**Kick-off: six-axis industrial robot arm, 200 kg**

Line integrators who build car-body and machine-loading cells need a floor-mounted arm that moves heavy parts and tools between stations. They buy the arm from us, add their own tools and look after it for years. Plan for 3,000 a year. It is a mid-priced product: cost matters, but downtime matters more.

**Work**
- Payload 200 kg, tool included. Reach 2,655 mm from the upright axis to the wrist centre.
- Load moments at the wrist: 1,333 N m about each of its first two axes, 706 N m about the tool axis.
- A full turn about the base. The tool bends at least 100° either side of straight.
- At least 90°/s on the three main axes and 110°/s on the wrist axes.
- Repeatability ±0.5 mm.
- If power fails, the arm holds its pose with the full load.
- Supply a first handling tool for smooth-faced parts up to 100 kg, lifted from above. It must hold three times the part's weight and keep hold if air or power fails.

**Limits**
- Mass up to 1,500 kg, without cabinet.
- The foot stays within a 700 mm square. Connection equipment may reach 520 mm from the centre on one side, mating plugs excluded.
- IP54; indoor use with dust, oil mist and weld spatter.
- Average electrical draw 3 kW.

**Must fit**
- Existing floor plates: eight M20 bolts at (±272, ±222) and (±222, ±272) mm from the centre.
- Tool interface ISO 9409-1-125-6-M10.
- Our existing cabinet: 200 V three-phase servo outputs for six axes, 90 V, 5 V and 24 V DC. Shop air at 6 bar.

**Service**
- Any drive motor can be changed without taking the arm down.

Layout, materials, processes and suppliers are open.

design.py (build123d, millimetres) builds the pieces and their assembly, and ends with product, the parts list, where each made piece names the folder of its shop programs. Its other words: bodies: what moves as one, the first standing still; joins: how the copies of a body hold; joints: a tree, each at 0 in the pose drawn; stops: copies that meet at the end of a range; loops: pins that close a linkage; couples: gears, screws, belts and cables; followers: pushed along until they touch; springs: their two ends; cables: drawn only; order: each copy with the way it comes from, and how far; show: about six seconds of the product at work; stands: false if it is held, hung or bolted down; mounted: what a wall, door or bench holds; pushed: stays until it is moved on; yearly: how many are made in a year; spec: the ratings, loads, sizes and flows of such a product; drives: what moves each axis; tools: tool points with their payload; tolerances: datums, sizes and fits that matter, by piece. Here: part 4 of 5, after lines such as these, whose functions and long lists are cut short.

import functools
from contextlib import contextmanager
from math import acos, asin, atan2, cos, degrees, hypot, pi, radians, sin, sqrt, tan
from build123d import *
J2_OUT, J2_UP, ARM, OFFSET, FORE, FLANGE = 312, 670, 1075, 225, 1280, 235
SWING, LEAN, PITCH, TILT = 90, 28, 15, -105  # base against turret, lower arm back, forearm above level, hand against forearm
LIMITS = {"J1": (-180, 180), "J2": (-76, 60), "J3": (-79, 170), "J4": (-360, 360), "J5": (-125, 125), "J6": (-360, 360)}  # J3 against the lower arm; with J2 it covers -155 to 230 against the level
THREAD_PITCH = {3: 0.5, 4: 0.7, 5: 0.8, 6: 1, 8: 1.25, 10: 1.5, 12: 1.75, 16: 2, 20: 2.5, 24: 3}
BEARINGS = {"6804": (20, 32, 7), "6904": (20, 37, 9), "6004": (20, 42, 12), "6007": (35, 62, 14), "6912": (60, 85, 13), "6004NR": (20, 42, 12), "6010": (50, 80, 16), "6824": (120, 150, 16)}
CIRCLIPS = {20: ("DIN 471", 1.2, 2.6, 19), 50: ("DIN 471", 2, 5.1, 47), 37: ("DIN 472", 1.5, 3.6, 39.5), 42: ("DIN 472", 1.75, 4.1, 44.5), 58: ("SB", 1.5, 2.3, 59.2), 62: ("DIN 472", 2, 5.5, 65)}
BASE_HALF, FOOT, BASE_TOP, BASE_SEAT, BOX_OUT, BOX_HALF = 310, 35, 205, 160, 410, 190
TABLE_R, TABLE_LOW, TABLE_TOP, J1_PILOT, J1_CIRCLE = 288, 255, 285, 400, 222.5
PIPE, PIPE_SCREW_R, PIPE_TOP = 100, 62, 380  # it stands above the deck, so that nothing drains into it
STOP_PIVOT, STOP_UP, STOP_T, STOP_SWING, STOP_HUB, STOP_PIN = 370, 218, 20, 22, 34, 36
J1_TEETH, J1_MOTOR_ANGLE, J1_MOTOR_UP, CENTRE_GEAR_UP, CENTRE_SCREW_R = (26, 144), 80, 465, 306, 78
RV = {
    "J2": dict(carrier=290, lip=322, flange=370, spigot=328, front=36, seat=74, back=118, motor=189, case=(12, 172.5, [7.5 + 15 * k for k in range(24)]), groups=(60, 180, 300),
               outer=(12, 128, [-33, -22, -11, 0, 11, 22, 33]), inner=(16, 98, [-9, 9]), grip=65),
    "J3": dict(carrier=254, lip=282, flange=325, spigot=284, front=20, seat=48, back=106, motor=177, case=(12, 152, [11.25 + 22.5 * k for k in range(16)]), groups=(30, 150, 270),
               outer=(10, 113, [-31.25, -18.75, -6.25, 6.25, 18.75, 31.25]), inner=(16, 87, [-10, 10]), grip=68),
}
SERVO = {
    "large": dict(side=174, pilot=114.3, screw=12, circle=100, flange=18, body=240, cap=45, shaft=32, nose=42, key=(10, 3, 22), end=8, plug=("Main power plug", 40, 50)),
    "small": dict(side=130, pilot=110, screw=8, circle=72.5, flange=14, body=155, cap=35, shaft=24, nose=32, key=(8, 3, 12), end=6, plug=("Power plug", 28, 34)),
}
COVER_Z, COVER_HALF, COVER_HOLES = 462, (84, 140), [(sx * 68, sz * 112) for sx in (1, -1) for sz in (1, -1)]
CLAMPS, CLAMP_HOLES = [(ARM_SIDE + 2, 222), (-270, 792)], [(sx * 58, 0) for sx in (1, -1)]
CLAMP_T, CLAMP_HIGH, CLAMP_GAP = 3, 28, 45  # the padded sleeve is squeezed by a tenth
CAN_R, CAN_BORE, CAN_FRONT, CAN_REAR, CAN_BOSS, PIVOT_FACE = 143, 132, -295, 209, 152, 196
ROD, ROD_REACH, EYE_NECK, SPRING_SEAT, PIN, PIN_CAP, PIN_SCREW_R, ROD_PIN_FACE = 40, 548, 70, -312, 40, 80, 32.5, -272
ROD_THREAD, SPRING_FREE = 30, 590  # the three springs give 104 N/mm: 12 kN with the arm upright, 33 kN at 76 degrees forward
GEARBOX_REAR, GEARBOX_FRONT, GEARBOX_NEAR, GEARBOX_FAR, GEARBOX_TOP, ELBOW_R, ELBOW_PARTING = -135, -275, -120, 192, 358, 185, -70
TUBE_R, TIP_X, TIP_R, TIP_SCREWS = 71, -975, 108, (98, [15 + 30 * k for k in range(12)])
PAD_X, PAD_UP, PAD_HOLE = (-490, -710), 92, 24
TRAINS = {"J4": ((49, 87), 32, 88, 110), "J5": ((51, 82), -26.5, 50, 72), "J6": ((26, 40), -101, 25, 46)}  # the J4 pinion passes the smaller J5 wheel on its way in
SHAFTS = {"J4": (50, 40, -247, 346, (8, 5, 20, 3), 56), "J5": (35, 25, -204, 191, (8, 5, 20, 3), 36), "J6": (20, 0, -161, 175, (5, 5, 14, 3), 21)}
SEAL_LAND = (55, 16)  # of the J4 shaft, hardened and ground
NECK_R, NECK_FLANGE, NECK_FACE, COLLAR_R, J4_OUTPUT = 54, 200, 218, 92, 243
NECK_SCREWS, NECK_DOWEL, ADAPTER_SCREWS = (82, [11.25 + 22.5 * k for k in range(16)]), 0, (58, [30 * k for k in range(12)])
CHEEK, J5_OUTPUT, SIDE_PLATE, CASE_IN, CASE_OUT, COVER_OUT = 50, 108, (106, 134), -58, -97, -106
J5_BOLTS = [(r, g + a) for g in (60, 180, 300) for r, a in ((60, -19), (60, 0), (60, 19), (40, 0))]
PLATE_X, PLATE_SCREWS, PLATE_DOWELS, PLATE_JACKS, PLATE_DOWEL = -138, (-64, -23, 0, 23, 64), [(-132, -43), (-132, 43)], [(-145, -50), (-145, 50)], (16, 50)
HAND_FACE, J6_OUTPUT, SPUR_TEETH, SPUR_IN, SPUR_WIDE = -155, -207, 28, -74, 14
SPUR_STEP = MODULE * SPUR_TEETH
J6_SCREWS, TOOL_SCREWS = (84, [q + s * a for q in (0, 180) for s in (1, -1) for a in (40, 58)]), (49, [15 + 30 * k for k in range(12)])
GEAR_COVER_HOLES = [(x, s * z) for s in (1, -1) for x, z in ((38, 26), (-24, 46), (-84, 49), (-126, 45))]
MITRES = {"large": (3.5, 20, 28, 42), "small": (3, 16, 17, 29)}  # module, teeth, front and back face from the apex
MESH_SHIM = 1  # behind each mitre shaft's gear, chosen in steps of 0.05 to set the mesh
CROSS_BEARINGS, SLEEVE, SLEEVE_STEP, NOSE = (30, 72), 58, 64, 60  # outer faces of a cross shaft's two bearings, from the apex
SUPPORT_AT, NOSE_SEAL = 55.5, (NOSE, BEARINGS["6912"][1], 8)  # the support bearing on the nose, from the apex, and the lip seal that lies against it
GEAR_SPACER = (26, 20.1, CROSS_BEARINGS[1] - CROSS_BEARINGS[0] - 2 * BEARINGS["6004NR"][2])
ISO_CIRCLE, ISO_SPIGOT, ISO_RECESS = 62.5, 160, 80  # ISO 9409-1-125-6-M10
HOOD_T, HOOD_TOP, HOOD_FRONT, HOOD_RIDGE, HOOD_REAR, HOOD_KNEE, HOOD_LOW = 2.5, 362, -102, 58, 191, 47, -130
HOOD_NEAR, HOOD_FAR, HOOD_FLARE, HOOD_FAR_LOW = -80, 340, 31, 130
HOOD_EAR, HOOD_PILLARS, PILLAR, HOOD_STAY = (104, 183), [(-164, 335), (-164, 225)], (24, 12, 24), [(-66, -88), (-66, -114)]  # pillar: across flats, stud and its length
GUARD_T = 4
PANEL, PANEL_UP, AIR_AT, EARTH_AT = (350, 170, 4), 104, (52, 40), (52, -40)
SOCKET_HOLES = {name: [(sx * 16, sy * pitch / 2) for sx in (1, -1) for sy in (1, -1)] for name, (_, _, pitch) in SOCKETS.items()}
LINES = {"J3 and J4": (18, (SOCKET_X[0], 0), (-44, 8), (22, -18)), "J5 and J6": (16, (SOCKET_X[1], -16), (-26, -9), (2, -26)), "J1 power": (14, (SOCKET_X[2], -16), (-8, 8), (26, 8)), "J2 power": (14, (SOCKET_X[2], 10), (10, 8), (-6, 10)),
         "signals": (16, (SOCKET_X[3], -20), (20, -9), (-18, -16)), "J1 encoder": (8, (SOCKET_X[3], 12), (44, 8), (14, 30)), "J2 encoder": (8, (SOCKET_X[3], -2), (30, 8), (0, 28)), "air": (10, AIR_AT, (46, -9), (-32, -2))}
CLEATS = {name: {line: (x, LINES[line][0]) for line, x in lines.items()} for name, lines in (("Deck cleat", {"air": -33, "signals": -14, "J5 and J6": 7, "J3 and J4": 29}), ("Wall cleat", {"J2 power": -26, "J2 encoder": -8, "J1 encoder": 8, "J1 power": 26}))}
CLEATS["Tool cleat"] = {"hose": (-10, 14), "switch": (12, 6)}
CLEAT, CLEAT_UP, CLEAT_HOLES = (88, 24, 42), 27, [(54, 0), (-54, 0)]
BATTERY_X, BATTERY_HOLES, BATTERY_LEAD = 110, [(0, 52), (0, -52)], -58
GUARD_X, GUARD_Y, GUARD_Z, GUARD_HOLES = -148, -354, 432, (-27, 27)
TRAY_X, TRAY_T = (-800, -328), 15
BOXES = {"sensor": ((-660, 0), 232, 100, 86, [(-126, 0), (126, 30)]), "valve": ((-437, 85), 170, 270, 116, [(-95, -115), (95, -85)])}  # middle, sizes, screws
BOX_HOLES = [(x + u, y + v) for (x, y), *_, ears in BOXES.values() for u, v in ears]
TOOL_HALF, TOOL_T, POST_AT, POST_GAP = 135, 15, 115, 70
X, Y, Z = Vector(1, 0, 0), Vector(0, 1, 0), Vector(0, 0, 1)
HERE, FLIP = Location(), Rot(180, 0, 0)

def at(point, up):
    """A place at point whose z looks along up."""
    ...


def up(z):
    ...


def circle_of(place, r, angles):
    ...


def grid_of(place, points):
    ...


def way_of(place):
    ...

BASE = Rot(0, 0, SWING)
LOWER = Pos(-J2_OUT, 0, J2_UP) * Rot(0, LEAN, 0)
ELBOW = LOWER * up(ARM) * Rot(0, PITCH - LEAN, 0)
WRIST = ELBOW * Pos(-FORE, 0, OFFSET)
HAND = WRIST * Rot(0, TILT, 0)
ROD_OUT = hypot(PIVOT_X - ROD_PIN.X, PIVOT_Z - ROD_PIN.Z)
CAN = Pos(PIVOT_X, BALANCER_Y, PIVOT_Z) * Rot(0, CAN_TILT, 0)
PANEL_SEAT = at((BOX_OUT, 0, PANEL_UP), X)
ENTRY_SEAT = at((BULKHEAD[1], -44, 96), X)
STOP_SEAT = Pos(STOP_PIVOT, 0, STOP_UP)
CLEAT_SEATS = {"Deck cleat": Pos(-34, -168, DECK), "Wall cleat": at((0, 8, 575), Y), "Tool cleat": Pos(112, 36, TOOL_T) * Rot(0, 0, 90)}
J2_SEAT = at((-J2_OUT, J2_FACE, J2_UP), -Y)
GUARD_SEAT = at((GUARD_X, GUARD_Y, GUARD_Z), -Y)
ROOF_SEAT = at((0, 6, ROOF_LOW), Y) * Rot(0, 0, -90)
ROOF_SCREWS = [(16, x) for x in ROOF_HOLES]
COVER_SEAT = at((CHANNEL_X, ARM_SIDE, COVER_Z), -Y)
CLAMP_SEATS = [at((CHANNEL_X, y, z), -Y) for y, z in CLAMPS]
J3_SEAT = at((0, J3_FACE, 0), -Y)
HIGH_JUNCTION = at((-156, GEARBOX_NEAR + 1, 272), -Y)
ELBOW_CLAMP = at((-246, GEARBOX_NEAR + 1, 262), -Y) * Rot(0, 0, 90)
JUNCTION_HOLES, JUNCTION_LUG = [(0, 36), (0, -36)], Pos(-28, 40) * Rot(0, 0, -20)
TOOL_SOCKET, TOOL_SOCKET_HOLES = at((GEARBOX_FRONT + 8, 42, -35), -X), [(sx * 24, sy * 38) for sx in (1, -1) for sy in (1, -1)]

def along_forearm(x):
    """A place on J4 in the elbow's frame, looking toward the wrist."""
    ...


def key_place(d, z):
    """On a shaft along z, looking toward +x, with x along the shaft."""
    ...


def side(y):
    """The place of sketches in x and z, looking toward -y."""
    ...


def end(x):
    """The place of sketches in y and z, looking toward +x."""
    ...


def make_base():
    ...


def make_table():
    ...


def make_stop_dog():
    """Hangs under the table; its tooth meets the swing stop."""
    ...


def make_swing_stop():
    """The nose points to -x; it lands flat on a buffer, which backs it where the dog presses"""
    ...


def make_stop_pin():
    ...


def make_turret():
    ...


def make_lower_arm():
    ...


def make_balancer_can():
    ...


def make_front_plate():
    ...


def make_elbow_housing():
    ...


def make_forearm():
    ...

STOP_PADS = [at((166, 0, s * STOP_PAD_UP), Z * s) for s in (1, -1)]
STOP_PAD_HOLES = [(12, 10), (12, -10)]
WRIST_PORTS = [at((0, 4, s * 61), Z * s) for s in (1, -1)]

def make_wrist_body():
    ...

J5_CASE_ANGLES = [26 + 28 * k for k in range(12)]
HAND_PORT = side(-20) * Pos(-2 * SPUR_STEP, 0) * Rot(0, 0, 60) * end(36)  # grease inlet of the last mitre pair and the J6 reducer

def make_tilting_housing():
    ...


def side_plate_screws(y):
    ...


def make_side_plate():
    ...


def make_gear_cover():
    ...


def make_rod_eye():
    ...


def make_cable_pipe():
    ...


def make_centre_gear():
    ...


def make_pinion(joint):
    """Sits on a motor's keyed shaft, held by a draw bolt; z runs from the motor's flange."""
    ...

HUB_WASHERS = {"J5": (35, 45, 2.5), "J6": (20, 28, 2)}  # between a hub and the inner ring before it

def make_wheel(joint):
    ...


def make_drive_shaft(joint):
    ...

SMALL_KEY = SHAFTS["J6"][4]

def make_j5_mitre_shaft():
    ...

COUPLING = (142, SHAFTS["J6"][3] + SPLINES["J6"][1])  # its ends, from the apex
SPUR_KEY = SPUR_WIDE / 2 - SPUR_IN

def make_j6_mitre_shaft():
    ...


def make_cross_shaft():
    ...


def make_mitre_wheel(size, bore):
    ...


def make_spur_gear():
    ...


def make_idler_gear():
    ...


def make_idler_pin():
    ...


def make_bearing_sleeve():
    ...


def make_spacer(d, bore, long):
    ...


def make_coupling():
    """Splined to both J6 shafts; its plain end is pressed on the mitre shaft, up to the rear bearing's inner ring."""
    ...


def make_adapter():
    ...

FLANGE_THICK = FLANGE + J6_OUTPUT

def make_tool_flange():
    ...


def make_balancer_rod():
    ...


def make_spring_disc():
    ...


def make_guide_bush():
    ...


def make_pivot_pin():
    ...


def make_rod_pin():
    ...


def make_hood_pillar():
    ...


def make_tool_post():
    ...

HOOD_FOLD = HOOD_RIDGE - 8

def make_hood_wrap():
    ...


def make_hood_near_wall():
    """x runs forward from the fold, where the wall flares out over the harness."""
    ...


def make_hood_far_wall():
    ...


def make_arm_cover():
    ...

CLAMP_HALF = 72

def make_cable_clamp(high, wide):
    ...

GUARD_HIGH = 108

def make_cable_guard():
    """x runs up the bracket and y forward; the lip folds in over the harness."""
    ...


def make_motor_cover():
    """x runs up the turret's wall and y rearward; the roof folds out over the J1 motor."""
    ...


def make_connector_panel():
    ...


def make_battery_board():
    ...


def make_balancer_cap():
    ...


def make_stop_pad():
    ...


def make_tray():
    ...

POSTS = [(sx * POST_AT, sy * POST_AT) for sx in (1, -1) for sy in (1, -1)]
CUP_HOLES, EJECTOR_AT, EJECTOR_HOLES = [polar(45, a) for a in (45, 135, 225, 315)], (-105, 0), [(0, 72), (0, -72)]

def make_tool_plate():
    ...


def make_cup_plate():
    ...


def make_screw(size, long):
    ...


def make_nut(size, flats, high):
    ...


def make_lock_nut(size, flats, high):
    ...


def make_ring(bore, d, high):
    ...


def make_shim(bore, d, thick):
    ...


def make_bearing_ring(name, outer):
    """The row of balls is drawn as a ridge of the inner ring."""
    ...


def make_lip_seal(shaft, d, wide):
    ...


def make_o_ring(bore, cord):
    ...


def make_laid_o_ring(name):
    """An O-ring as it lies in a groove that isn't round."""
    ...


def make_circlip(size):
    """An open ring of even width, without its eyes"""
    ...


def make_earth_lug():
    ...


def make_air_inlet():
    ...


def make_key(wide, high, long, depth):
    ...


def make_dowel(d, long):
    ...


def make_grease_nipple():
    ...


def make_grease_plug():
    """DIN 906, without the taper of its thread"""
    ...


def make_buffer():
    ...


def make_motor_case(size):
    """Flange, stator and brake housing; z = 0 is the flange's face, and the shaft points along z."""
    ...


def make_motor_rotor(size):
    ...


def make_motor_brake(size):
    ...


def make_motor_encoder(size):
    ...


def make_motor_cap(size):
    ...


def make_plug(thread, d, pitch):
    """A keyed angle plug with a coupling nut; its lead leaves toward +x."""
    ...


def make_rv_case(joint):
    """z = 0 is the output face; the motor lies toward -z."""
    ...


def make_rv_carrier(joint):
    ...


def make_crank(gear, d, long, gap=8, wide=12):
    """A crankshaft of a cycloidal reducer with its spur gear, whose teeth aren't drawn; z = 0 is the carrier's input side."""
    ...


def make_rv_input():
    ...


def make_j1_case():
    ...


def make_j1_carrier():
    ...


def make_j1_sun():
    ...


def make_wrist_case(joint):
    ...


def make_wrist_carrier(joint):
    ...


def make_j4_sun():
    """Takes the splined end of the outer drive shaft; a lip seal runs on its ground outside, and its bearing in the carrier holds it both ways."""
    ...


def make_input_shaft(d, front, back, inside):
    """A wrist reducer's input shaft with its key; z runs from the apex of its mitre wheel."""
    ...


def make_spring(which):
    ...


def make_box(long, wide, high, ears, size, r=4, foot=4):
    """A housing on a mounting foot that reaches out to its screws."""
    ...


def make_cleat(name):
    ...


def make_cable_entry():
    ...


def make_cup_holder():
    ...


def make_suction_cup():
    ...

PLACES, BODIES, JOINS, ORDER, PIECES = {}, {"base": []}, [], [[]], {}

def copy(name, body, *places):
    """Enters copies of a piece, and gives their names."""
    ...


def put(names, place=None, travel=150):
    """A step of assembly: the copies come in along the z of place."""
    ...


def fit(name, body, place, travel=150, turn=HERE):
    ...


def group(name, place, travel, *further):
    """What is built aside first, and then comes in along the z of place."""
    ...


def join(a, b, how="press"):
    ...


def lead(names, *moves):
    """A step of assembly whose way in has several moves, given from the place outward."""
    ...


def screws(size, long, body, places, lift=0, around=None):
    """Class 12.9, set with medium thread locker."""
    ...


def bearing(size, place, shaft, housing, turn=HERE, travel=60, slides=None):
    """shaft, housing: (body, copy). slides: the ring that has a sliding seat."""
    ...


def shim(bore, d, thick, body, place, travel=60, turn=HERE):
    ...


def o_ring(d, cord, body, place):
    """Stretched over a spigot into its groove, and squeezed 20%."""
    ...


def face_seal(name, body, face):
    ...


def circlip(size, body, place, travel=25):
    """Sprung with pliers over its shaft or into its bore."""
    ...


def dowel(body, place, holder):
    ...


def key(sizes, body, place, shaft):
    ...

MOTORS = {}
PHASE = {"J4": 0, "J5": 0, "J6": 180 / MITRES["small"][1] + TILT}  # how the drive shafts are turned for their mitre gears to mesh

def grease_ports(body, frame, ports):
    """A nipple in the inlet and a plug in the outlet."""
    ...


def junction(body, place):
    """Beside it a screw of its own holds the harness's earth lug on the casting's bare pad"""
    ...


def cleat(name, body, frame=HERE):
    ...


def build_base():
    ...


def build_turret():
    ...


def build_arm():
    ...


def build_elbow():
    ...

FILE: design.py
def cross_shaft(body, place, housing):
    """The shaft with its shim, inner bearing and spacer."""
    shaft = (body, fit("Cross shaft", body, place))
    shim(20, 28, MESH_SHIM, body, place * up(MITRES["small"][3]), 80)
    bearing("6004NR", place * up(CROSS_BEARINGS[0]), shaft, housing, travel=80, slides="outer")
    fit("Gear spacer", body, place * up(CROSS_BEARINGS[0] + BEARINGS["6004NR"][2]), 60)
    return shaft


def outer_bearing(place, shaft, housing):
    """Its snap ring and that of the inner bearing hold the shaft in the housing, one each way."""
    bearing("6004NR", place * up(CROSS_BEARINGS[1]) * FLIP, shaft, housing, FLIP, slides="outer")


def spur_gear(place, body, shaft):
    shim(*HUB_WASHERS["J6"], body, place * up(CROSS_BEARINGS[1]), 50)
    key(SMALL_KEY, body, place * key_place(20, SPUR_KEY), shaft)
    join(fit("Spur gear", body, place * up(-SPUR_IN), 50), shaft)
    circlip(20, body, place * up(SPUR_WIDE - SPUR_IN))


def build_wrist():
    neck, cheek, nose = WRIST * end(0), at((0, J5_OUTPUT, 0), Y), HAND * at((J6_OUTPUT, 0, 0), -X)
    half_small, half_large = (180 / MITRES[size][1] for size in ("small", "large"))
    first, second = HAND * side(0), HAND * side(0) * Pos(-2 * SPUR_STEP, 0)
    inner = neck * Rot(0, 0, PHASE["J6"])
    dowel("wrist", circle_of(neck * up(NECK_FACE), NECK_SCREWS[0], [NECK_DOWEL])[0] * FLIP, "Adapter ring-1")
    with group("wrist", neck * FLIP, 200):
        body = ("wrist", fit("Wrist body", "wrist", WRIST))
        with group("cross shaft", first * FLIP, 200):
            shaft = cross_shaft("cross shaft", first, body)
        outer_bearing(first, shaft, body)
        with group("mitre shafts", neck, 250):
            outer = ("J5 shaft", fit("J5 mitre shaft", "J5 shaft", neck))
            shim(50, 62, MESH_SHIM, "J5 shaft", neck * up(60 - MESH_SHIM), 200)
            bearing("6010", neck * up(60), outer, body, travel=200)
            fit("Bearing spacer", "J5 shaft", neck * up(76), 200)
            bearing("6010", neck * up(184), outer, body)
            circlip(50, "J5 shaft", neck * up(NECK_FLANGE))
            bearing("6904", neck * up(44), ("J6 shaft", "J6 mitre shaft-1"), outer, FLIP)
            with group("J6 mitre shaft", inner * FLIP, 200):
                fit("J6 mitre shaft", "J6 shaft", inner)
                shim(20, 25, MESH_SHIM, "J6 shaft", inner * up(44 - MESH_SHIM), 150)
            bearing("6804", neck * up(135), ("J6 shaft", "J6 mitre shaft-1"), outer, travel=120)
            join(fit("Coupling", "J6 shaft", inner * up(COUPLING[0])), "J6 mitre shaft-1")
        shim(70, 80, MESH_SHIM, "wrist", neck * up(NECK_FLANGE))  # leaves the end play under the adapter's spigot
        face_seal("neck", "wrist", neck * up(NECK_FACE))
        with group("J5 reducer", WRIST * cheek, 100):
            wheel = WRIST * at((0, 0, 0), Y) * Rot(0, 0, half_large)
            put(copy("J5 reducer case", "wrist", WRIST * cheek) + copy("J5 reducer carrier", "hand", HAND * cheek) + copy("J5 reducer input shaft", "J5 input", wheel))
            o_ring(92, 2, "wrist", WRIST * cheek * up(-61))
            join(fit("J5 mitre wheel", "J5 input", wheel, 40, FLIP), "J5 reducer input shaft-1")
        screws(8, 25, "wrist", circle_of(WRIST * cheek, TIP_SCREWS[0], J5_CASE_ANGLES), -46)
        with group("tilting housing", first, 250):
            housing = ("hand", fit("Tilting housing", "hand", HAND))
            bearing("6912", first * up(SUPPORT_AT), body, housing, FLIP, 30, "inner")
            join(fit("Nose seal", "hand", first * up(SUPPORT_AT - NOSE_SEAL[2]), 30, FLIP), housing[1])
        with group("side plate", first * FLIP, 60):
            fit("Side plate", "hand", HAND)
            face_seal("J5 carrier", "hand", HAND * side(J5_OUTPUT))
        for x, z in PLATE_DOWELS:
            join(fit("Shear dowel", "hand", HAND * at((x, SIDE_PLATE[0] - PLATE_DOWEL[1] / 2, z), Y), 70), housing[1])  # these two carry the J5 torque
        bolts = [HAND * p for p in side_plate_screws(SIDE_PLATE[1])]
        screws(10, 30, "hand", bolts[:len(J5_BOLTS)], -10.5)
        screws(10, 35, "hand", bolts[len(J5_BOLTS):], -10.5)
        spur_gear(first, *shaft)
        with group("side shaft", second, 120):
            sleeve = ("hand", "Bearing sleeve-1")
            shaft = cross_shaft("side shaft", second, sleeve)
            fit("Bearing sleeve", "hand", second, 80)
            outer_bearing(second, shaft, sleeve)
        circlip(SLEEVE, "hand", second * up(SLEEVE_STEP), 45)
        spur_gear(second, *shaft)
        idler = first * Pos(-SPUR_STEP, 0, -SPUR_IN) * Rot(0, 0, 180 / SPUR_TEETH)
        pin = join(fit("Idler pin", "hand", idler * up(-3), 60), housing[1])
        with group("idler", idler, 50):
            fit("Idler gear", "idler", idler)
            bearing("6904", idler * up(2.5), ("hand", pin), ("idler", "Idler gear-1"))
            circlip(37, "idler", idler * up(11.5))
        circlip(20, "hand", idler * up(11.5))
        face_seal("gear cover", "hand", HAND * side(CASE_OUT))
        put(copy("Gear cover", "hand", HAND), first, 40)
        screws(5, 12, "hand", grid_of(HAND * side(COVER_OUT), GEAR_COVER_HOLES), -5)
        for port in (side(COVER_OUT) * Pos(-SPUR_STEP / 2, 20), at((0, SIDE_PLATE[1], 0), Y), HAND_PORT):
            fit("Grease plug", "hand", HAND * port, 20)
        grease_ports("wrist", WRIST, WRIST_PORTS)
        with group("J6 reducer", nose, 100):
            wheel = HAND * at((-2 * SPUR_STEP, 0, 0), -X) * Rot(0, 0, half_small)
            put(copy("J6 reducer case", "hand", nose) + copy("J6 reducer carrier", "flange", nose) + copy("J6 reducer input shaft", "J6 input", wheel))
            o_ring(60, 2, "hand", nose * up(-56))
            join(fit("J6 mitre wheel", "J6 input", wheel, 40, FLIP), "J6 reducer input shaft-1")
        screws(8, 25, "hand", circle_of(nose, *J6_SCREWS), -40)
        fit("Grease plug", "flange", nose, 20)
        fit("Tool flange", "flange", nose, 40)
        screws(8, 30, "flange", circle_of(nose, *TOOL_SCREWS), FLANGE_THICK - 9)
    screws(8, 30, "wrist", [p * FLIP for p in circle_of(neck * up(NECK_FLANGE), *NECK_SCREWS)], around=neck * up(NECK_FLANGE))
    for pad in STOP_PADS:
        fit("Stop pad", "wrist", WRIST * pad, 60)
        screws(5, 12, "wrist", grid_of(WRIST * pad, STOP_PAD_HOLES), 5)


TRAY = ELBOW * up(OFFSET + PAD_UP)
SENSOR_BOX, VALVE_BOX = (TRAY * Pos(*box[0], TRAY_T) for box in BOXES.values())
TOOL = HAND * at((-FLANGE, 0, 0), -X)
CUP_PLATE = TOOL * up(TOOL_T + POST_GAP)
EJECTOR = CUP_PLATE * Pos(*EJECTOR_AT) * FLIP


def build_covers():
    junction("elbow", ELBOW * HIGH_JUNCTION)
    fit("Tool socket", "elbow", ELBOW * TOOL_SOCKET, 50)
    screws(6, 12, "elbow", grid_of(ELBOW * TOOL_SOCKET, TOOL_SOCKET_HOLES), 4)
    fit("Arm cover", "arm", LOWER * COVER_SEAT, 40)
    screws(6, 12, "arm", grid_of(LOWER * COVER_SEAT, COVER_HOLES), 2)
    for name, body, pad in (*(("Arm clamp", "arm", LOWER * p) for p in CLAMP_SEATS), ("Elbow clamp", "elbow", ELBOW * ELBOW_CLAMP)):
        fit(name, body, pad * Pos(-CLAMP_HALF, 0), 80)
        screws(6, 12, body, grid_of(pad, CLAMP_HOLES), CLAMP_T)
    lead(copy("Motor cover", "turret", ROOF_SEAT), (0, 10, 0), (0, 0, 100))
    screws(6, 12, "turret", grid_of(ROOF_SEAT, ROOF_SCREWS), GUARD_T)
    fit("Cable guard", "turret", GUARD_SEAT * Rot(0, 0, 90) * Pos(-GUARD_HIGH / 2, 0), 80)
    screws(6, 12, "turret", grid_of(GUARD_SEAT, [(0, z) for z in GUARD_HOLES]), GUARD_T)
    pillars = [ELBOW * at((x, GEARBOX_FAR, z), Y) for x, z in HOOD_PILLARS]
    put(copy("Hood pillar", "elbow", *pillars), pillars[0], 30)
    with group("hood", ELBOW * end(0), 450):
        wrap = fit("Hood wrap", "elbow", ELBOW * Pos(HOOD_FRONT, 0, HOOD_TOP))
        join(fit("Hood near wall", "elbow", ELBOW * Location(Plane((HOOD_FOLD, HOOD_NEAR - HOOD_T, 0), x_dir=-X, z_dir=Y)), 150, FLIP), wrap, "weld")  # TIG corner seams
        join(fit("Hood far wall", "elbow", ELBOW * side(HOOD_FAR + HOOD_T), 50, FLIP), wrap, "weld")
    screws(8, 20, "elbow", pillars, HOOD_FAR + HOOD_T - GEARBOX_FAR)
    screws(8, 20, "elbow", grid_of(ELBOW * end(HOOD_REAR), HOOD_STAY), HOOD_T)
    screws(6, 12, "elbow", [ELBOW * side(HOOD_NEAR) * Pos(*HOOD_EAR)], HOOD_T)


def build_tool():
    fit("Tray", "elbow", TRAY, 60)
    screws(10, 20, "elbow", grid_of(TRAY, [(x, s * PAD_HOLE) for x in PAD_X for s in (1, -1)]), TRAY_T - 10.5)
    fit("Sensor box", "elbow", SENSOR_BOX)
    fit("Valve box", "elbow", VALVE_BOX)
    screws(6, 16, "elbow", grid_of(TRAY * up(TRAY_T), BOX_HOLES), 4)
    dowel("flange", circle_of(TOOL, ISO_CIRCLE, [0])[0], "Tool flange-1")
    fit("Tool plate", "flange", TOOL, 40)
    screws(10, 30, "flange", circle_of(TOOL, ISO_CIRCLE, range(30, 360, 60)), TOOL_T)
    cleat("Tool cleat", "flange", TOOL)
    put(copy("Tool post", "flange", *grid_of(TOOL * up(TOOL_T), POSTS)), TOOL, 100)
    put(copy("Post sleeve", "flange", *grid_of(TOOL * FLIP, POSTS)), TOOL * FLIP, 60)
    put(copy("Post nut", "flange", *grid_of(TOOL * FLIP * up(38), POSTS)), TOOL * FLIP, 25)
    with group("suction head", TOOL, 100):
        fit("Cup plate", "flange", CUP_PLATE)
        fit("Cup holder", "flange", CUP_PLATE * up(TOOL_T), 40)
        screws(10, 30, "flange", grid_of(CUP_PLATE * FLIP, CUP_HOLES))
        fit("Suction cup", "flange", CUP_PLATE * up(TOOL_T + 50), 40)
        fit("Ejector", "flange", EJECTOR, 40)
        screws(6, 16, "flange", grid_of(EJECTOR, EJECTOR_HOLES), 4)
    screws(10, 30, "flange", grid_of(CUP_PLATE, POSTS), TOOL_T)


for build in (build_base, build_turret, build_arm, build_elbow, build_wrist, build_covers, build_tool):
    build()


def placed(name, shape):
    return [place * shape for place in PLACES[name]]


if __name__ == "__main__":
    assembly = Compound(children=[
        *placed("Base", make_base()),  # Base
        *placed("Cable pipe", make_cable_pipe()),  # Cable pipe
        *placed("Table", make_table()),  # Table
        *placed("Stop dog", make_stop_dog()),  # Stop dog
        *placed("Swing stop", make_swing_stop()),  # Swing stop
        *placed("Stop pin", make_stop_pin()),  # Stop pin
        *placed("Centre gear", make_centre_gear()),  # Centre gear
        *placed("Turret", make_turret()),  # Turret
        *placed("Lower arm", make_lower_arm()),  # Lower arm
        *placed("Balancer can", make_balancer_can()),  # Balancer can
        *placed("Front plate", make_front_plate()),  # Front plate
        *placed("Guide bush", make_guide_bush()),  # Guide bush
        *placed("Balancer rod", make_balancer_rod()),  # Balancer rod
        *placed("Rod eye", make_rod_eye()),  # Rod eye
        *placed("Spring disc", make_spring_disc()),  # Spring disc
        *placed("Outer spring", make_spring("outer")),  # Outer spring
        *placed("Middle spring", make_spring("middle")),  # Middle spring
        *placed("Inner spring", make_spring("inner")),  # Inner spring
        *placed("Balancer cap", make_balancer_cap()),  # Balancer cap
        *placed("Pivot pin", make_pivot_pin()),  # Pivot pin
        *placed("Rod pin", make_rod_pin()),  # Rod pin
        *placed("Elbow housing", make_elbow_housing()),  # Elbow housing
        *placed("Forearm", make_forearm()),  # Forearm
        *placed("J1 pinion", make_pinion("J1")),  # J1 pinion
        *placed("J4 pinion", make_pinion("J4")),  # J4 pinion
        *placed("J5 pinion", make_pinion("J5")),  # J5 pinion
        *placed("J6 pinion", make_pinion("J6")),  # J6 pinion
        *placed("J4 wheel", make_wheel("J4")),  # J4 wheel
        *placed("J5 wheel", make_wheel("J5")),  # J5 wheel
        *placed("J6 wheel", make_wheel("J6")),  # J6 wheel
        *placed("J4 drive shaft", make_drive_shaft("J4")),  # J4 drive shaft
        *placed("J5 drive shaft", make_drive_shaft("J5")),  # J5 drive shaft
        *placed("J6 drive shaft", make_drive_shaft("J6")),  # J6 drive shaft
        *placed("Adapter ring", make_adapter()),  # Adapter ring
        *placed("Wrist body", make_wrist_body()),  # Wrist body
        *placed("J5 mitre shaft", make_j5_mitre_shaft()),  # J5 mitre shaft
        *placed("J6 mitre shaft", make_j6_mitre_shaft()),  # J6 mitre shaft
        *placed("Cross shaft", make_cross_shaft()),  # Cross shaft
        *placed("J5 mitre wheel", make_mitre_wheel("large", 20)),  # J5 mitre wheel
        *placed("J6 mitre wheel", make_mitre_wheel("small", 14)),  # J6 mitre wheel
        *placed("Bearing spacer", make_spacer(58, 50.2, 108)),  # Bearing spacer
        *placed("Gear spacer", make_spacer(*GEAR_SPACER)),  # Gear spacer
        *placed("Coupling", make_coupling()),  # Coupling
        *placed("Spur gear", make_spur_gear()),  # Spur gear
        *placed("Idler gear", make_idler_gear()),  # Idler gear
        *placed("Idler pin", make_idler_pin()),  # Idler pin
        *placed("Bearing sleeve", make_bearing_sleeve()),  # Bearing sleeve
        *placed("Tilting housing", make_tilting_housing()),  # Tilting housing
        *placed("Side plate", make_side_plate()),  # Side plate
        *placed("Gear cover", make_gear_cover()),  # Gear cover
        *placed("Stop pad", make_stop_pad()),  # Stop pad
        *placed("Tool flange", make_tool_flange()),  # Tool flange
        *placed("Connector panel", make_connector_panel()),  # Connector panel
        *placed("Battery board", make_battery_board()),  # Battery board
        *placed("Arm cover", make_arm_cover()),  # Arm cover
        *placed("Arm clamp", make_cable_clamp(CLAMP_HIGH, 50)),  # Arm clamp
        *placed("Elbow clamp", make_cable_clamp(CLAMP_GAP, 36)),  # Elbow clamp
        *placed("Motor cover", make_motor_cover()),  # Motor cover
        *placed("Cable guard", make_cable_guard()),  # Cable guard
        *placed("Hood wrap", make_hood_wrap()),  # Hood wrap
        *placed("Hood near wall", make_hood_near_wall()),  # Hood near wall
        *placed("Hood far wall", make_hood_far_wall()),  # Hood far wall
        *placed("Hood pillar", make_hood_pillar()),  # Hood pillar
        *placed("Tray", make_tray()),  # Tray
        *placed("Tool plate", make_tool_plate()),  # Tool plate
        *placed("Cup plate", make_cup_plate()),  # Cup plate
        *placed("Tool post", make_tool_post()),  # Tool post
        *placed("Post sleeve", make_spacer(26, 16.5, 38)),  # Post sleeve
        *placed("Large motor case", make_motor_case("large")),  # Large motor case
        *placed("Large motor rotor", make_motor_rotor("large")),  # Large motor rotor
        *placed("Large motor brake", make_motor_brake("large")),  # Large motor brake
        *placed("Large motor encoder", make_motor_encoder("large")),  # Large motor encoder
        *placed("Large motor cap", make_motor_cap("large")),  # Large motor cap
        *placed("Small motor case", make_motor_case("small")),  # Small motor case
        *placed("Small motor rotor", make_motor_rotor("small")),  # Small motor rotor
        *placed("Small motor brake", make_motor_brake("small")),  # Small motor brake
        *placed("Small motor encoder", make_motor_encoder("small")),  # Small motor encoder
        *placed("Small motor cap", make_motor_cap("small")),  # Small motor cap
        *placed("J1 reducer case", make_j1_case()),  # J1 reducer case
        *placed("J1 reducer carrier", make_j1_carrier()),  # J1 reducer carrier
        *placed("J1 reducer crank", make_crank(51, 36, 90, 5)),  # J1 reducer crank
        *placed("J1 reducer sun", make_j1_sun()),  # J1 reducer sun
        *placed("J2 reducer case", make_rv_case("J2")),  # J2 reducer case
        *placed("J2 reducer carrier", make_rv_carrier("J2")),  # J2 reducer carrier
        *placed("J2 reducer crank", make_crank(64, 36, RV["J2"]["back"] - 12)),  # J2 reducer crank
        *placed("J2 reducer input gear", make_rv_input()),  # J2 reducer input gear
        *placed("J3 reducer case", make_rv_case("J3")),  # J3 reducer case
        *placed("J3 reducer carrier", make_rv_carrier("J3")),  # J3 reducer carrier
        *placed("J3 reducer crank", make_crank(55, 36, RV["J3"]["back"] - 12)),  # J3 reducer crank
        *placed("J3 reducer input gear", make_rv_input()),  # J3 reducer input gear
        *placed("J4 reducer case", make_wrist_case("J4")),  # J4 reducer case
        *placed("J4 reducer carrier", make_wrist_carrier("J4")),  # J4 reducer carrier
        *placed("J5 reducer case", make_wrist_case("J5")),  # J5 reducer case
        *placed("J5 reducer carrier", make_wrist_carrier("J5")),  # J5 reducer carrier
        *placed("J6 reducer case", make_wrist_case("J6")),  # J6 reducer case
        *placed("J6 reducer carrier", make_wrist_carrier("J6")),  # J6 reducer carrier
        *placed("J4 reducer crank", make_crank(22, 16, 50, 3, 9)),  # J4 reducer crank
        *placed("J4 reducer sun", make_j4_sun()),  # J4 reducer sun
        *placed("J5 reducer input shaft", make_input_shaft(20, *MITRES["large"][2:], 62)),  # J5 reducer input shaft
        *placed("J6 reducer input shaft", make_input_shaft(14, *MITRES["small"][2:], 53)),  # J6 reducer input shaft
        *placed("Pipe seal", make_lip_seal(PIPE, 130, 12)),  # Pipe seal
        *placed("Input seal", make_lip_seal(50, 68, 8)),  # Input seal
        *placed("Rod wiper", make_lip_seal(ROD, 56, 8)),  # Rod wiper
        *placed("Root seal", make_lip_seal(SEAL_LAND[0], 72, 8)),  # Root seal
        *placed("Sun seal", make_lip_seal(62, 80, 10)),  # Sun seal
        *placed("Nose seal", make_lip_seal(*NOSE_SEAL)),  # Nose seal
        *placed("Pivot bush", make_ring(PIN, 44, 20)),  # Pivot bush
        *placed("Eye bush", make_ring(PIN, 44, 40)),  # Eye bush
        *placed("Rod nut", make_nut(24, 36, 21.5)),  # Rod nut
        *placed("Post nut", make_lock_nut(16, 24, 14.8)),  # Post nut
        *placed("Earth nut", make_lock_nut(6, 10, 5.2)),  # Earth nut
        *placed("Inlet nut", make_nut(16, 24, 8)),  # Inlet nut
        *placed("Air inlet", make_air_inlet()),  # Air inlet
        *placed("Earth lug", make_earth_lug()),  # Earth lug
        *placed("Earth washer", make_ring(6.4, 10, 1)),  # Earth washer
        *placed("Keeper washer", make_ring(6.4, 18, 1.6)),  # Keeper washer
        *placed("Root washer", make_ring(13, 24, 2.5)),  # Root washer
        *placed("Shim 20x25x1", make_shim(20, 25, MESH_SHIM)),  # Shim 20x25x1
        *placed("Shim 20x28x1", make_shim(20, 28, MESH_SHIM)),  # Shim 20x28x1
        *placed("Shim 20x28x2", make_shim(20, 28, 2)),  # Shim 20x28x2
        *placed("Shim 35x45x2.5", make_shim(35, 45, 2.5)),  # Shim 35x45x2.5
        *placed("Shim 50x62x1", make_shim(50, 62, MESH_SHIM)),  # Shim 50x62x1
        *placed("Shim 70x80x1", make_shim(70, 80, MESH_SHIM)),  # Shim 70x80x1
        *placed("Circlip 20", make_circlip(20)),  # Circlip 20
        *placed("Circlip 37", make_circlip(37)),  # Circlip 37
        *placed("Circlip 42", make_circlip(42)),  # Circlip 42
        *placed("Circlip 50", make_circlip(50)),  # Circlip 50
        *placed("Circlip 58", make_circlip(58)),  # Circlip 58
        *placed("Circlip 62", make_circlip(62)),  # Circlip 62
        *placed("O-ring 144x3", make_laid_o_ring("gear cover")),  # O-ring 144x3
        *placed("O-ring 183x3", make_laid_o_ring("J3")),  # O-ring 183x3
        *placed("O-ring 198x3", make_laid_o_ring("J2")),  # O-ring 198x3
        *placed("Dowel", make_dowel(10, 24)),  # Dowel
        *placed("Shear dowel", make_dowel(*PLATE_DOWEL)),  # Shear dowel
        *placed("Key 8x5x20", make_key(*SHAFTS["J4"][4])),  # Key 8x5x20
        *placed("Key 5x5x14", make_key(*SMALL_KEY)),  # Key 5x5x14
        *placed("Grease nipple", make_grease_nipple()),  # Grease nipple
        *placed("Grease plug", make_grease_plug()),  # Grease plug
        *placed("Buffer", make_buffer()),  # Buffer
        *placed("Standoff", make_ring(3, 4.2, 8)),  # Standoff
        *placed("Power plug", make_plug(*SERVO["small"]["plug"][1:], 1.5)),  # Power plug
        *placed("Main power plug", make_plug(*SERVO["large"]["plug"][1:], 1.5)),  # Main power plug
        *placed("Encoder plug", make_plug(16, 20, 1)),  # Encoder plug
        *placed("Panel socket", make_box(43, 93, 29, SOCKET_HOLES["Panel socket"], 4)),  # Panel socket
        *placed("Power socket", make_box(43, 120, 29, SOCKET_HOLES["Power socket"], 4)),  # Power socket
        *placed("Tool socket", make_box(64, 60, 30, TOOL_SOCKET_HOLES, 6)),  # Tool socket
        *placed("Cable entry", make_cable_entry()),  # Cable entry
        *placed("Deck cleat", make_cleat("Deck cleat")),  # Deck cleat
        *placed("Wall cleat", make_cleat("Wall cleat")),  # Wall cleat
        *placed("Tool cleat", make_cleat("Tool cleat")),  # Tool cleat

        *placed("Battery box", make_box(150, 84, 44, BATTERY_HOLES, 4)),  # Battery box
        *placed("Harness junction", make_box(28, 58, 54, JUNCTION_HOLES, 6)),  # Harness junction
        *placed("Sensor box", make_box(*BOXES["sensor"][1:], 6)),  # Sensor box
        *placed("Valve box", make_box(*BOXES["valve"][1:], 6)),  # Valve box
        *placed("Ejector", make_box(50, 128, 62, EJECTOR_HOLES, 6)),  # Ejector
        *placed("Cup holder", make_cup_holder()),  # Cup holder
        *placed("Suction cup", make_suction_cup()),  # Suction cup
        *placed("Bearing 6004 inner", make_bearing_ring("6004", False)),  # Bearing 6004 inner
        *placed("Bearing 6004 outer", make_bearing_ring("6004", True)),  # Bearing 6004 outer
        *placed("Bearing 6004NR inner", make_bearing_ring("6004NR", False)),  # Bearing 6004NR inner
        *placed("Bearing 6004NR outer", make_bearing_ring("6004NR", True)),  # Bearing 6004NR outer
        *placed("Bearing 6007 inner", make_bearing_ring("6007", False)),  # Bearing 6007 inner
        *placed("Bearing 6007 outer", make_bearing_ring("6007", True)),  # Bearing 6007 outer
        *placed("Bearing 6010 inner", make_bearing_ring("6010", False)),  # Bearing 6010 inner
        *placed("Bearing 6010 outer", make_bearing_ring("6010", True)),  # Bearing 6010 outer
        *placed("Bearing 6804 inner", make_bearing_ring("6804", False)),  # Bearing 6804 inner
        *placed("Bearing 6804 outer", make_bearing_ring("6804", True)),  # Bearing 6804 outer
        *placed("Bearing 6912 inner", make_bearing_ring("6912", False)),  # Bearing 6912 inner
        *placed("Bearing 6912 outer", make_bearing_ring("6912", True)),  # Bearing 6912 outer
        *placed("Bearing 6824 inner", make_bearing_ring("6824", False)),  # Bearing 6824 inner
        *placed("Bearing 6824 outer", make_bearing_ring("6824", True)),  # Bearing 6824 outer
        *placed("Bearing 6904 inner", make_bearing_ring("6904", False)),  # Bearing 6904 inner
        *placed("Bearing 6904 outer", make_bearing_ring("6904", True)),  # Bearing 6904 outer
        *placed("O-ring 20x3", make_o_ring(20, 3)),  # O-ring 20x3
        *placed("O-ring 57x2", make_o_ring(57, 2)),  # O-ring 57x2
        *placed("O-ring 88x3", make_o_ring(88, 3)),  # O-ring 88x3
        *placed("O-ring 89x2", make_o_ring(89, 2)),  # O-ring 89x2
        *placed("O-ring 106x3", make_o_ring(106, 3)),  # O-ring 106x3
        *placed("O-ring 107x2", make_o_ring(107, 2)),  # O-ring 107x2
        *placed("O-ring 111x2", make_o_ring(111, 2)),  # O-ring 111x2
        *placed("O-ring 157x2", make_o_ring(157, 2)),  # O-ring 157x2
        *placed("O-ring 186x3", make_o_ring(186, 3)),  # O-ring 186x3
        *placed("O-ring 279x3", make_o_ring(279, 3)),  # O-ring 279x3
        *placed("O-ring 323x3", make_o_ring(323, 3)),  # O-ring 323x3
        *placed("O-ring 335x3", make_o_ring(335, 3)),  # O-ring 335x3
        *placed("O-ring 395x3", make_o_ring(395, 3)),  # O-ring 395x3
        *placed("O-ring 410x3", make_o_ring(410, 3)),  # O-ring 410x3
        *placed("Screw M3x6", make_screw(3, 6)),  # Screw M3x6
        *placed("Screw M4x8", make_screw(4, 8)),  # Screw M4x8
        *placed("Screw M5x12", make_screw(5, 12)),  # Screw M5x12
        *placed("Screw M6x12", make_screw(6, 12)),  # Screw M6x12
        *placed("Screw M6x16", make_screw(6, 16)),  # Screw M6x16
        *placed("Screw M6x25", make_screw(6, 25)),  # Screw M6x25
        *placed("Screw M6x50", make_screw(6, 50)),  # Screw M6x50
        *placed("Screw M6x90", make_screw(6, 90)),  # Screw M6x90
        *placed("Screw M8x20", make_screw(8, 20)),  # Screw M8x20
        *placed("Screw M8x25", make_screw(8, 25)),  # Screw M8x25
        *placed("Screw M8x30", make_screw(8, 30)),  # Screw M8x30
        *placed("Screw M8x45", make_screw(8, 45)),  # Screw M8x45
        *placed("Screw M8x130", make_screw(8, 130)),  # Screw M8x130
        *placed("Screw M10x16", make_screw(10, 16)),  # Screw M10x16
        *placed("Screw M10x20", make_screw(10, 20)),  # Screw M10x20
        *placed("Screw M10x30", make_screw(10, 30)),  # Screw M10x30
        *placed("Screw M10x35", make_screw(10, 35)),  # Screw M10x35
        *placed("Screw M10x90", make_screw(10, 90)),  # Screw M10x90
        *placed("Screw M12x35", make_screw(12, 35)),  # Screw M12x35
        *placed("Screw M12x40", make_screw(12, 40)),  # Screw M12x40
        *placed("Screw M12x50", make_screw(12, 50)),  # Screw M12x50
        *placed("Screw M12x55", make_screw(12, 55)),  # Screw M12x55
        *placed("Screw M12x60", make_screw(12, 60)),  # Screw M12x60
        *placed("Screw M12x85", make_screw(12, 85)),  # Screw M12x85
        *placed("Screw M16x90", make_screw(16, 90)),  # Screw M16x90
        *placed("Screw M16x100", make_screw(16, 100)),  # Screw M16x100
        *placed("Screw M16x110", make_screw(16, 110)),  # Screw M16x110
    ])

# ================================================================ what each piece is
YELLOW, GREY, STEEL, BLACK = "#f6d21e paint", "#55534f paint", "steel", "blackened steel"
IRON, DUCTILE, A356, GEAR_STEEL, C45, SHEET, PLATE = "cast iron", "ductile iron", "aluminium A356", "case-hardening steel 16MnCr5", "steel C45", "steel DC01", "aluminium 6061-T6"
for material, finish, names in (
    (IRON, GREY, ["Base"]),
    (IRON, YELLOW, ["Table", "Balancer can", "Front plate"]),
    (DUCTILE, YELLOW, ["Turret", "Lower arm", "Rod eye", "Wrist body", "Tilting housing", "Side plate"]),
    (A356, YELLOW, ["Elbow housing", "Forearm", "Gear cover"]),
    (GEAR_STEEL, STEEL, ["Centre gear", "J1 pinion", "J4 pinion", "J5 pinion", "J6 pinion", "J4 wheel", "J5 wheel", "J6 wheel", "J5 mitre shaft", "J6 mitre shaft", "Cross shaft", "J5 mitre wheel", "J6 mitre wheel", "Spur gear", "Idler gear"]),
    (IRON, STEEL, ["Cable pipe"]),
    (C45, STEEL, ["J4 drive shaft", "J5 drive shaft", "J6 drive shaft", "Bearing spacer", "Gear spacer", "Idler pin", "Bearing sleeve", "Spring disc"]),
    ("hardened shaft steel", STEEL, ["Balancer rod"]),
    ("alloy steel 42CrMo4", BLACK, ["Pivot pin", "Rod pin"]),
    ("alloy steel 42CrMo4", STEEL, ["Coupling"]),
    (C45, BLACK, ["Tool flange", "Stop pad", "Stop dog", "Swing stop", "Stop pin"]),
    (C45, YELLOW, ["Adapter ring"]),
    ("free-cutting steel 11SMnPb30", "zinc steel", ["Hood pillar", "Tool post"]),
    ("phosphor bronze", "bronze", ["Guide bush", "Post sleeve"]),
    ("spring steel", STEEL, ["Outer spring", "Middle spring", "Inner spring"]),
    (SHEET, YELLOW, ["Arm cover", "Arm clamp", "Elbow clamp", "Cable guard", "Motor cover", "Hood wrap", "Hood near wall", "Hood far wall"]),
    ("mild steel S235", YELLOW, ["Balancer cap"]),
    (SHEET, GREY, ["Connector panel"]),
    (PLATE, "aluminium", ["Tray"]),
    (PLATE, "black paint", ["Tool plate", "Cup plate"]),
    ("FR4", "green plastic", ["Battery board"]),
):
    PIECES.update({name: {"folder": name.lower().replace(" ", "_"), "material": material, "finish": finish} for name in names})


def bought(name, what, finish=STEEL, grams=None, shape=None, material="steel"):
    """shape: where the part has threads of its own."""
    threads = [{"male": f["kind"] == "male", "d": f["d"], "pitch": f.get("pitch") or THREAD_PITCH[f["d"]], "from": list(p.position), "to": list((p * up(-f["depth"])).position)}
               for f in (shape.features if shape else []) if f["kind"] in ("male", "female") for p in f["places"]]
    PIECES[name] = {"bought": what, "finish": finish, "material": material, **({"grams": grams} if grams else {}), **({"threads": threads} if threads else {})}


RATIO = {"J1": 35.6, "J2": 217, "J3": 217, "J4": 87, "J5": 93, "J6": 65}  # of the reducers alone, which their maker builds to the robot maker's order
RATING = {"J1": 3900, "J2": 6000, "J3": 4900, "J4": 1400, "J5": 1400, "J6": 750}  # Nm


def list_bought():
    for size, what, grams in (("large", "AC servo motor 200 V 5.5 kW 30 Nm 4000 rpm with 90 V 45 Nm brake, absolute encoder and thermal protector", (17500, 7500, 3300, 300, 400)),
                              ("small", "AC servo motor 200 V 2.5 kW 12 Nm 4000 rpm with 90 V 16 Nm brake, absolute encoder and thermal protector", (7300, 2600, 1700, 200, 200))):
        name = size.capitalize() + " motor "
        bought(name + "case", what, "black paint", grams[0], make_motor_case(size))
        bought(name + "rotor", what, STEEL, grams[1], make_motor_rotor(size))
        bought(name + "brake", what, STEEL, grams[2])
        bought(name + "encoder", what, "green plastic", grams[3])
        bought(name + "cap", what, "#d8231f plastic", grams[4], make_motor_cap(size), "PBT-GF30")
    what = f"hollow cycloidal reducer, 480 across, {RATING['J1']} Nm, {RATIO['J1']}:1"
    bought("J1 reducer case", what, BLACK, 48000, make_j1_case())
    bought("J1 reducer carrier", what, STEEL, 66000)
    bought("J1 reducer crank", what, STEEL, 1500)
    bought("J1 reducer sun", what, STEEL, 4200, make_j1_sun())
    for joint, grams in (("J2", (22000, 56000, 2100)), ("J3", (14000, 38000, 1600))):
        what = f"cycloidal reducer of the RV-N kind, {RV[joint]['flange']} across, {RATING[joint]} Nm, {RATIO[joint]}:1"
        bought(joint + " reducer case", what, BLACK, grams[0])
        bought(joint + " reducer carrier", what, STEEL, grams[1], make_rv_carrier(joint))
        bought(joint + " reducer crank", what, STEEL, grams[2])
        bought(joint + " reducer input gear", what, STEEL, 450)
    for joint, size, grams in (("J4", "hollow", (7800, 8600)), ("J5", "flat", (7000, 4600)), ("J6", "flat", (4800, 2700))):
        what = f"cycloidal reducer, {size}, {RATING[joint]} Nm, {RATIO[joint]}:1"
        bought(joint + " reducer case", what, BLACK, grams[0])
        bought(joint + " reducer carrier", what, STEEL, grams[1], make_wrist_carrier(joint))
        for part in ("crank", "sun") if joint == "J4" else ("input shaft",):
            bought(f"{joint} reducer {part}", what, STEEL, 500 if part == "sun" else 180)
    for size, sizes in BEARINGS.items():
        for ring in ("inner", "outer"):
            bought(f"Bearing {size} {ring}", ("open ball bearing with snap ring {} C3" if size.endswith("NR") else "open ball bearing {} C3" if size == "6912" else "sealed ball bearing {}-2RS C3").format(size) + ", {} x {} x {}".format(*sizes))
    bought("Pipe seal", "radial shaft seal 100 x 130 x 12", "black rubber", 110, material="rubber NBR")
    bought("Input seal", "radial shaft seal 50 x 68 x 8", "black rubber", 22, material="rubber NBR")
    bought("Root seal", "radial shaft seal 55 x 72 x 8", "black rubber", 24, material="rubber NBR")
    bought("Sun seal", "radial shaft seal 62 x 80 x 10", "black rubber", 32, material="rubber NBR")
    bought("Nose seal", "radial shaft seal {} x {} x {}, with dust lip".format(*NOSE_SEAL), "black rubber", 35, material="rubber NBR")
    bought("Rod wiper", "rod wiper ring 40 x 56 x 8", "black rubber", 18, material="rubber NBR")
    bought("Shear dowel", "hardened dowel pin ISO 8734 16 m6 x 50")
    bought("Pivot bush", "wrapped plain bearing bush with grease pockets 40 x 44 x 20", "bronze", material="phosphor bronze")
    bought("Eye bush", "wrapped plain bearing bush with grease pockets 40 x 44 x 40", "bronze", material="phosphor bronze")
    bought("Rod nut", "prevailing-torque hexagon nut M24, class 10", BLACK)
    PIECES["Rod nut"]["threads"] = [{"male": False, "d": 24, "pitch": 3, "from": [0, 0, 0], "to": [0, 0, 21.5]}]
    PIECES.update({name: {"bought": what} for name, what in (("Post nut", "ISO7040 M16"), ("Earth nut", "ISO7040 M6"), ("Inlet nut", "ISO4035 M16x1.5"), ("Dowel", "ISO2338 10x24"), ("Standoff", "STANDOFF M3x8"))})
    for size, (standard, thick, _, _) in CIRCLIPS.items():
        bought(f"Circlip {size}", f"circlip {standard} {size} x {thick}", BLACK, material="spring steel")
        PIECES[f"Circlip {size}"]["flexible"] = size > 20
    bought("Keeper washer", "large washer ISO 7093 6.4 x 18 x 1.6, 300 HV", BLACK)
    bought("Root washer", "washer ISO 7089 13 x 24 x 2.5, 300 HV", BLACK)
    bought("Earth lug", "ring terminal DIN 46234 6-6 for the protective earth", "zinc steel", material="copper")
    bought("Earth washer", "serrated conical lock washer 6.4 x 10 x 1", "zinc steel", material="spring steel")
    bought("Air inlet", "bulkhead push-in fitting M16 x 1.5 for 10 mm hose", "zinc steel", shape=make_air_inlet(), material="brass C360")
    bought("Key 8x5x20", "parallel key DIN 6885-3 8 x 5 x 20")
    bought("Key 5x5x14", "parallel key DIN 6885 A 5 x 5 x 14")
    bought("Grease nipple", "grease nipple DIN 71412 A M10 x 1", "zinc steel", shape=make_grease_nipple())
    bought("Grease plug", "taper screw plug DIN 906 M10 x 1, with sealant", BLACK, shape=make_grease_plug())
    bought("Buffer", "rubber stop buffer 50 x 14 with M10 stud", "black rubber", 70, make_buffer(), "rubber NR")
    for size, amps, grams in (("small", 46, 120), ("large", 80, 320)):
        name, *sizes = SERVO[size]["plug"]
        bought(name, f"keyed angle plug, 7 poles, {amps} A, for motor and brake", "black plastic", grams, make_plug(*sizes, 1.5), "aluminium")
    bought("Encoder plug", "keyed angle plug, 10 poles, for an encoder", "black plastic", 30, make_plug(16, 20, 1), "PBT-GF30")
    bought("Power socket", "heavy-duty rectangular panel socket, size 24B, 690 V, 6 x 100 A, 6 x 16 A and earth", "grey paint", 520, material="aluminium")
    bought("Panel socket", "heavy-duty rectangular panel socket, size 16B, 250 V, 72 x 10 A and earth", "grey paint", 280, material="aluminium")
    bought("Tool socket", "connector block with 24 V socket and air coupling", "grey paint", 220, material="aluminium")
    bought("Cable entry", "split cable entry frame with gasket and strain-relief grommets, IP54", "black plastic", 120, material="PA6")
    for name in CLEATS:
        bought(name, "split cable cleat with rubber grommets " + ", ".join(str(d) for _, d in CLEATS[name].values()), "black plastic", 90, material="PA6")
    bought("Battery box", "battery box with lid and four D cells, 6 V", "black plastic", 750, material="ABS")
    bought("Harness junction", "moulded harness junction block", "grey plastic", 130, material="PA6")
    bought("Sensor box", "tool sensor box with pressure switch 24 V 5 W", "#f0b91e paint", 1500, material="aluminium")
    bought("Valve box", "enclosed solenoid valve terminal 24 V 10 W", "black paint", 4200, material="aluminium")
    bought("Ejector", "multi-stage vacuum ejector with non-return valve, release valve and vacuum switch 24 V 3 W", "aluminium", 900, material="aluminium")
    bought("Cup holder", "flanged suction cup holder M24", "aluminium", 1300, make_cup_holder(), "aluminium")
    bought("Suction cup", "bell suction cup 230 with M24 stud", "#4a4640 rubber", 900, make_suction_cup(), "rubber NBR")
    thread = {"d": 24, "pitch": THREAD_PITCH[24]}
    PIECES["Balancer rod"]["threads"] = [{"male": True, **thread, "from": [0, 0, a], "to": [0, 0, b]} for a, b in ((EYE_NECK - ROD_THREAD, EYE_NECK - 6), (ROD_REACH + 12, ROD_REACH + 44))]
    PIECES["Rod eye"]["threads"] = [{"male": False, **thread, "from": [EYE_NECK, 0, 0], "to": [EYE_NECK - ROD_THREAD - 5, 0, 0]}]
    thread = {"d": PILLAR[1], "pitch": THREAD_PITCH[PILLAR[1]]}
    PIECES["Hood pillar"]["threads"] = [{"male": True, **thread, "from": [0, 0, -PILLAR[2]], "to": [0, 0, -4]}]
    PIECES["Elbow housing"]["threads"] = [{"male": False, **thread, "from": [x, GEARBOX_FAR, z], "to": [x, GEARBOX_FAR - PILLAR[2] - 3, z]} for x, z in HOOD_PILLARS]


if __name__ == "__main__":
    list_bought()


# ================================================================ motion
def hinge(name, on, moves, place, **more):
    return {"name": name, "type": "hinge", "on": on, "moves": moves, "at": list(place.position), "axis": list(way_of(place)), **more}


def axis(name, on, moves, place, drawn):
    return hinge(name, on, moves, place, range=[limit - drawn for limit in LIMITS[name]])


def couple(follows, drive, ratio, a, b, **more):
    return {"follows": follows, "drive": drive, "ratio": ratio, "between": [a, b], **more}


ACROSS = at((0, 0, 0), Y)
FORWARD = WRIST * at((J4_OUTPUT, 0, 0), -X)
JOINTS = [
    axis("J1", "base", "turret", up(TABLE_LOW - 30), -SWING),
    axis("J2", "turret", "arm", J2_SEAT * up(-50) * FLIP, LEAN),
    axis("J3", "arm", "elbow", ELBOW * J3_SEAT * up(-50) * FLIP, PITCH - LEAN),
    axis("J4", "elbow", "wrist", FORWARD * up(-45), 0),
    axis("J5", "wrist", "hand", WRIST * ACROSS * up(J5_OUTPUT - 20), TILT),
    axis("J6", "hand", "flange", TOOL * up(-FLANGE_THICK - 20), 0),
    hinge("swing stop", "base", "swing stop", BASE * STOP_SEAT * up(STOP_T / 2), range=[-STOP_SWING, STOP_SWING]),
    hinge("balancer swing", "turret", "can", CAN * ACROSS),
    {"name": "balancer stroke", "type": "slide", "on": "can", "moves": "rod", "at": list((CAN * end(CAN_FRONT + 30)).position), "axis": list(way_of(CAN * end(0))), "range": [round(ROD_OUT) - 588, round(ROD_OUT) - 386]},
    hinge("centre gear", "turret", "centre gear", up(336)),
    *[hinge(joint + " rotor", m["body"], joint + " rotor", m["place"]) for joint, m in MOTORS.items()],
    hinge("J4 shaft", "elbow", "J4 shaft", ELBOW * along_forearm(GEARBOX_FRONT)),
    hinge("J5 shaft", "wrist", "J5 shaft", FORWARD * up(50)),
    hinge("J6 shaft", "wrist", "J6 shaft", FORWARD * up(105)),
    hinge("J5 input", "wrist", "J5 input", WRIST * ACROSS * up(CHEEK)),
    hinge("cross shaft", "wrist", "cross shaft", WRIST * ACROSS * up(-51)),
    hinge("idler", "hand", "idler", HAND * ACROSS * Pos(-SPUR_STEP, 0, SPUR_IN - 7)),
    hinge("side shaft", "hand", "side shaft", HAND * ACROSS * Pos(-2 * SPUR_STEP, 0, -51)),
    hinge("J6 input", "hand", "J6 input", HAND * at((HAND_FACE, 0, 0), -X)),
]
# The wrist is a differential: J4 also turns the J5 and J6 trains, and J5 the J6 train. Each gear is listed with its own axis only
COUPLES = [
    couple("centre gear", "J1", -RATIO["J1"], "J1 reducer sun-1", "J1 reducer crank-1", unit=True),
    couple("J1 rotor", "centre gear", J1_TEETH[1] / J1_TEETH[0], "J1 pinion-1", "Centre gear-1"),
    couple("J2 rotor", "J2", -RATIO["J2"], "J2 reducer input gear-1", "J2 reducer crank-1", unit=True),
    couple("J3 rotor", "J3", RATIO["J3"], "J3 reducer input gear-1", "J3 reducer crank-1", unit=True),
    couple("J4 shaft", "J4", RATIO["J4"], "J4 reducer sun-1", "J4 reducer crank-1", unit=True),
    couple("J5 input", "J5", RATIO["J5"], "J5 reducer input shaft-1", "J5 reducer carrier-1", unit=True),
    couple("J5 shaft", "J5 input", 1, "J5 mitre shaft-1", "J5 mitre wheel-1"),
    couple("J6 input", "J6", RATIO["J6"], "J6 reducer input shaft-1", "J6 reducer carrier-1", unit=True),
    couple("side shaft", "J6 input", 1, "Cross shaft-2", "J6 mitre wheel-1"),
    couple("idler", "side shaft", -1, "Idler gear-1", "Spur gear-2"),
    couple("cross shaft", "idler", -1, "Spur gear-1", "Idler gear-1"),
    couple("J6 shaft", "cross shaft", -1, "J6 mitre shaft-1", "Cross shaft-1"),
    *[couple(joint + " rotor", joint + " shaft", -teeth[1] / teeth[0], joint + " pinion-1", joint + " wheel-1") for joint, (teeth, *_) in TRAINS.items()],
]
# Rated torque is the motor's continuous stall torque through the gearing, or the reducer's rating where that is less. Peak is the controller's limit for start and stop. The speeds ask 3250 to 3800 rpm of the motors.
# The J6 motor turns with J4 as well as with J5
EFFICIENCY, FIRST_STAGE = 0.8, {"J1": J1_TEETH, "J2": (1, 1), "J3": (1, 1), **{joint: train[0] for joint, train in TRAINS.items()}}
DRIVES = [{"joint": joint, "by": MOTORS[joint]["by"], "rated": min(int(torque * EFFICIENCY * RATIO[joint] * FIRST_STAGE[joint][1] / FIRST_STAGE[joint][0]), RATING.get(joint, peak)),
           "peak": peak, "speed": speed, "brake": True, **({"with": carried} if carried else {})}
          for joint, torque, peak, speed, carried in (("J1", 30, 9800, 105, None), ("J2", 30, 11025, 105, None), ("J3", 30, 7840, 105, None),
                                                      ("J4", 12, 2800, 130, None), ("J5", 12, 2800, 130, "J4"), ("J6", 12, 1500, 210, "J5"))]


# ================================================================ cables
CABLES = []


def on(body, frame, *points):
    """Stations of a cable: (x, y, z), or (x, y, z, direction)."""
    return [(body, (frame * Pos(*p[:3])).position, (frame * Pos(*p[3])).position - frame.position if p[3:] else None) for p in points]


def cable(d, stations, finish="black rubber"):
    points = [p for _, p, _ in stations]
    legs = [(b - a).normalized() for a, b in zip(points, points[1:])]
    ways = [a + b if way is None else way for (_, _, way), a, b in zip(stations, legs[:1] + legs, legs + legs[-1:])]
    CABLES.append({"d": d, "finish": finish, "through": [[body, list(p), list(way.normalized())] for (body, p, _), way in zip(stations, ways)]})


def into_plug(joint, kind):
    return on(MOTORS[joint]["body"], MOTORS[joint][kind], (0, 0, 0, -X))


def in_cleat(name, line, way, body="turret", frame=HERE):
    return on(body, frame * CLEAT_SEATS[name], *((CLEATS[name][line][0], s * way * CLEAT[1] / 2, CLEAT_UP, Y * way) for s in (-1, 1)))


def up_the_pipe(line):
    """From the panel through the sealed entry, which grips it, and in a slack bow up J1 to a cleat on the turret. Half a turn each way twists some 0.8 m of it"""
    _, socket, (u, v), (x, y) = LINES[line]
    return (on("base", BASE * PANEL_SEAT, (*socket, -14 if line == "air" else PANEL[2], -Z)) + on("base", BASE * ENTRY_SEAT, (u, v, 18, -Z), (u, v, -12, -Z))
            + on("base", BASE, (110, y - 8, 52 + x, (-1, 0.2, -0.1)), (x, y, BASE_SEAT - 10, Z)) + on("turret", HERE, (x, y, PIPE_TOP - 30, Z)))


def from_junction(y, z):
    return on("elbow", ELBOW, (HIGH_JUNCTION.position.X + 14, y, z, X))


# from the elbow's junction, over the stop lug and round the motors' caps
ELBOW_LEADS = {
    "J3 power": (14, (-146, 270), (-59, -106, 248), (9, -40, 208), (53, 48, 168), (99, 172, 127)),
    "J3 encoder": (8, (-162, 268), (-40, -106, 244), (8, -52, 222), (53, 51, 179), (69, 220, 111)),
    "J4 power": (10, (-160, 254), (-54, -100, 229), (-5, -40, 207), (45, 55, 189), (67, 167, 167)),
    "J4 encoder": (8, (-128, 280), (-72, -97, 258), (5, -28, 214), (49, 39, 194), (91, 151, 158)),
    "J5 power": (10, (-144, 284), (-60, -115, 264), (19, -54, 226), (47, 45, 208), (42, 139, 206), (1, 200, 217)),
    "J5 encoder": (8, (-158, 282), (-50, -124, 269), (45, -49, 246), (61, 30, 230), (51, 126, 223)),
    "J6 power": (10, (-128, 267), (-99, -100, 263), (-86, -61, 237), (-72, -22, 202)),
    "J6 encoder": (8, (-130, 292), (-75, -116, 278), (27, -68, 240)),
}
TOOL_LEADS = [(16, (-129, 252), (-94, -100, 241), (-110, -1, 185), (-112, 35, 116), (-117, 96, 34), (-152, 106, 3)), (10, (-145, 251), (-78, -96, 243), (-95, -14, 183), (-94, 47, 88), (-120, 87, 21), (-162, 99, -18))]
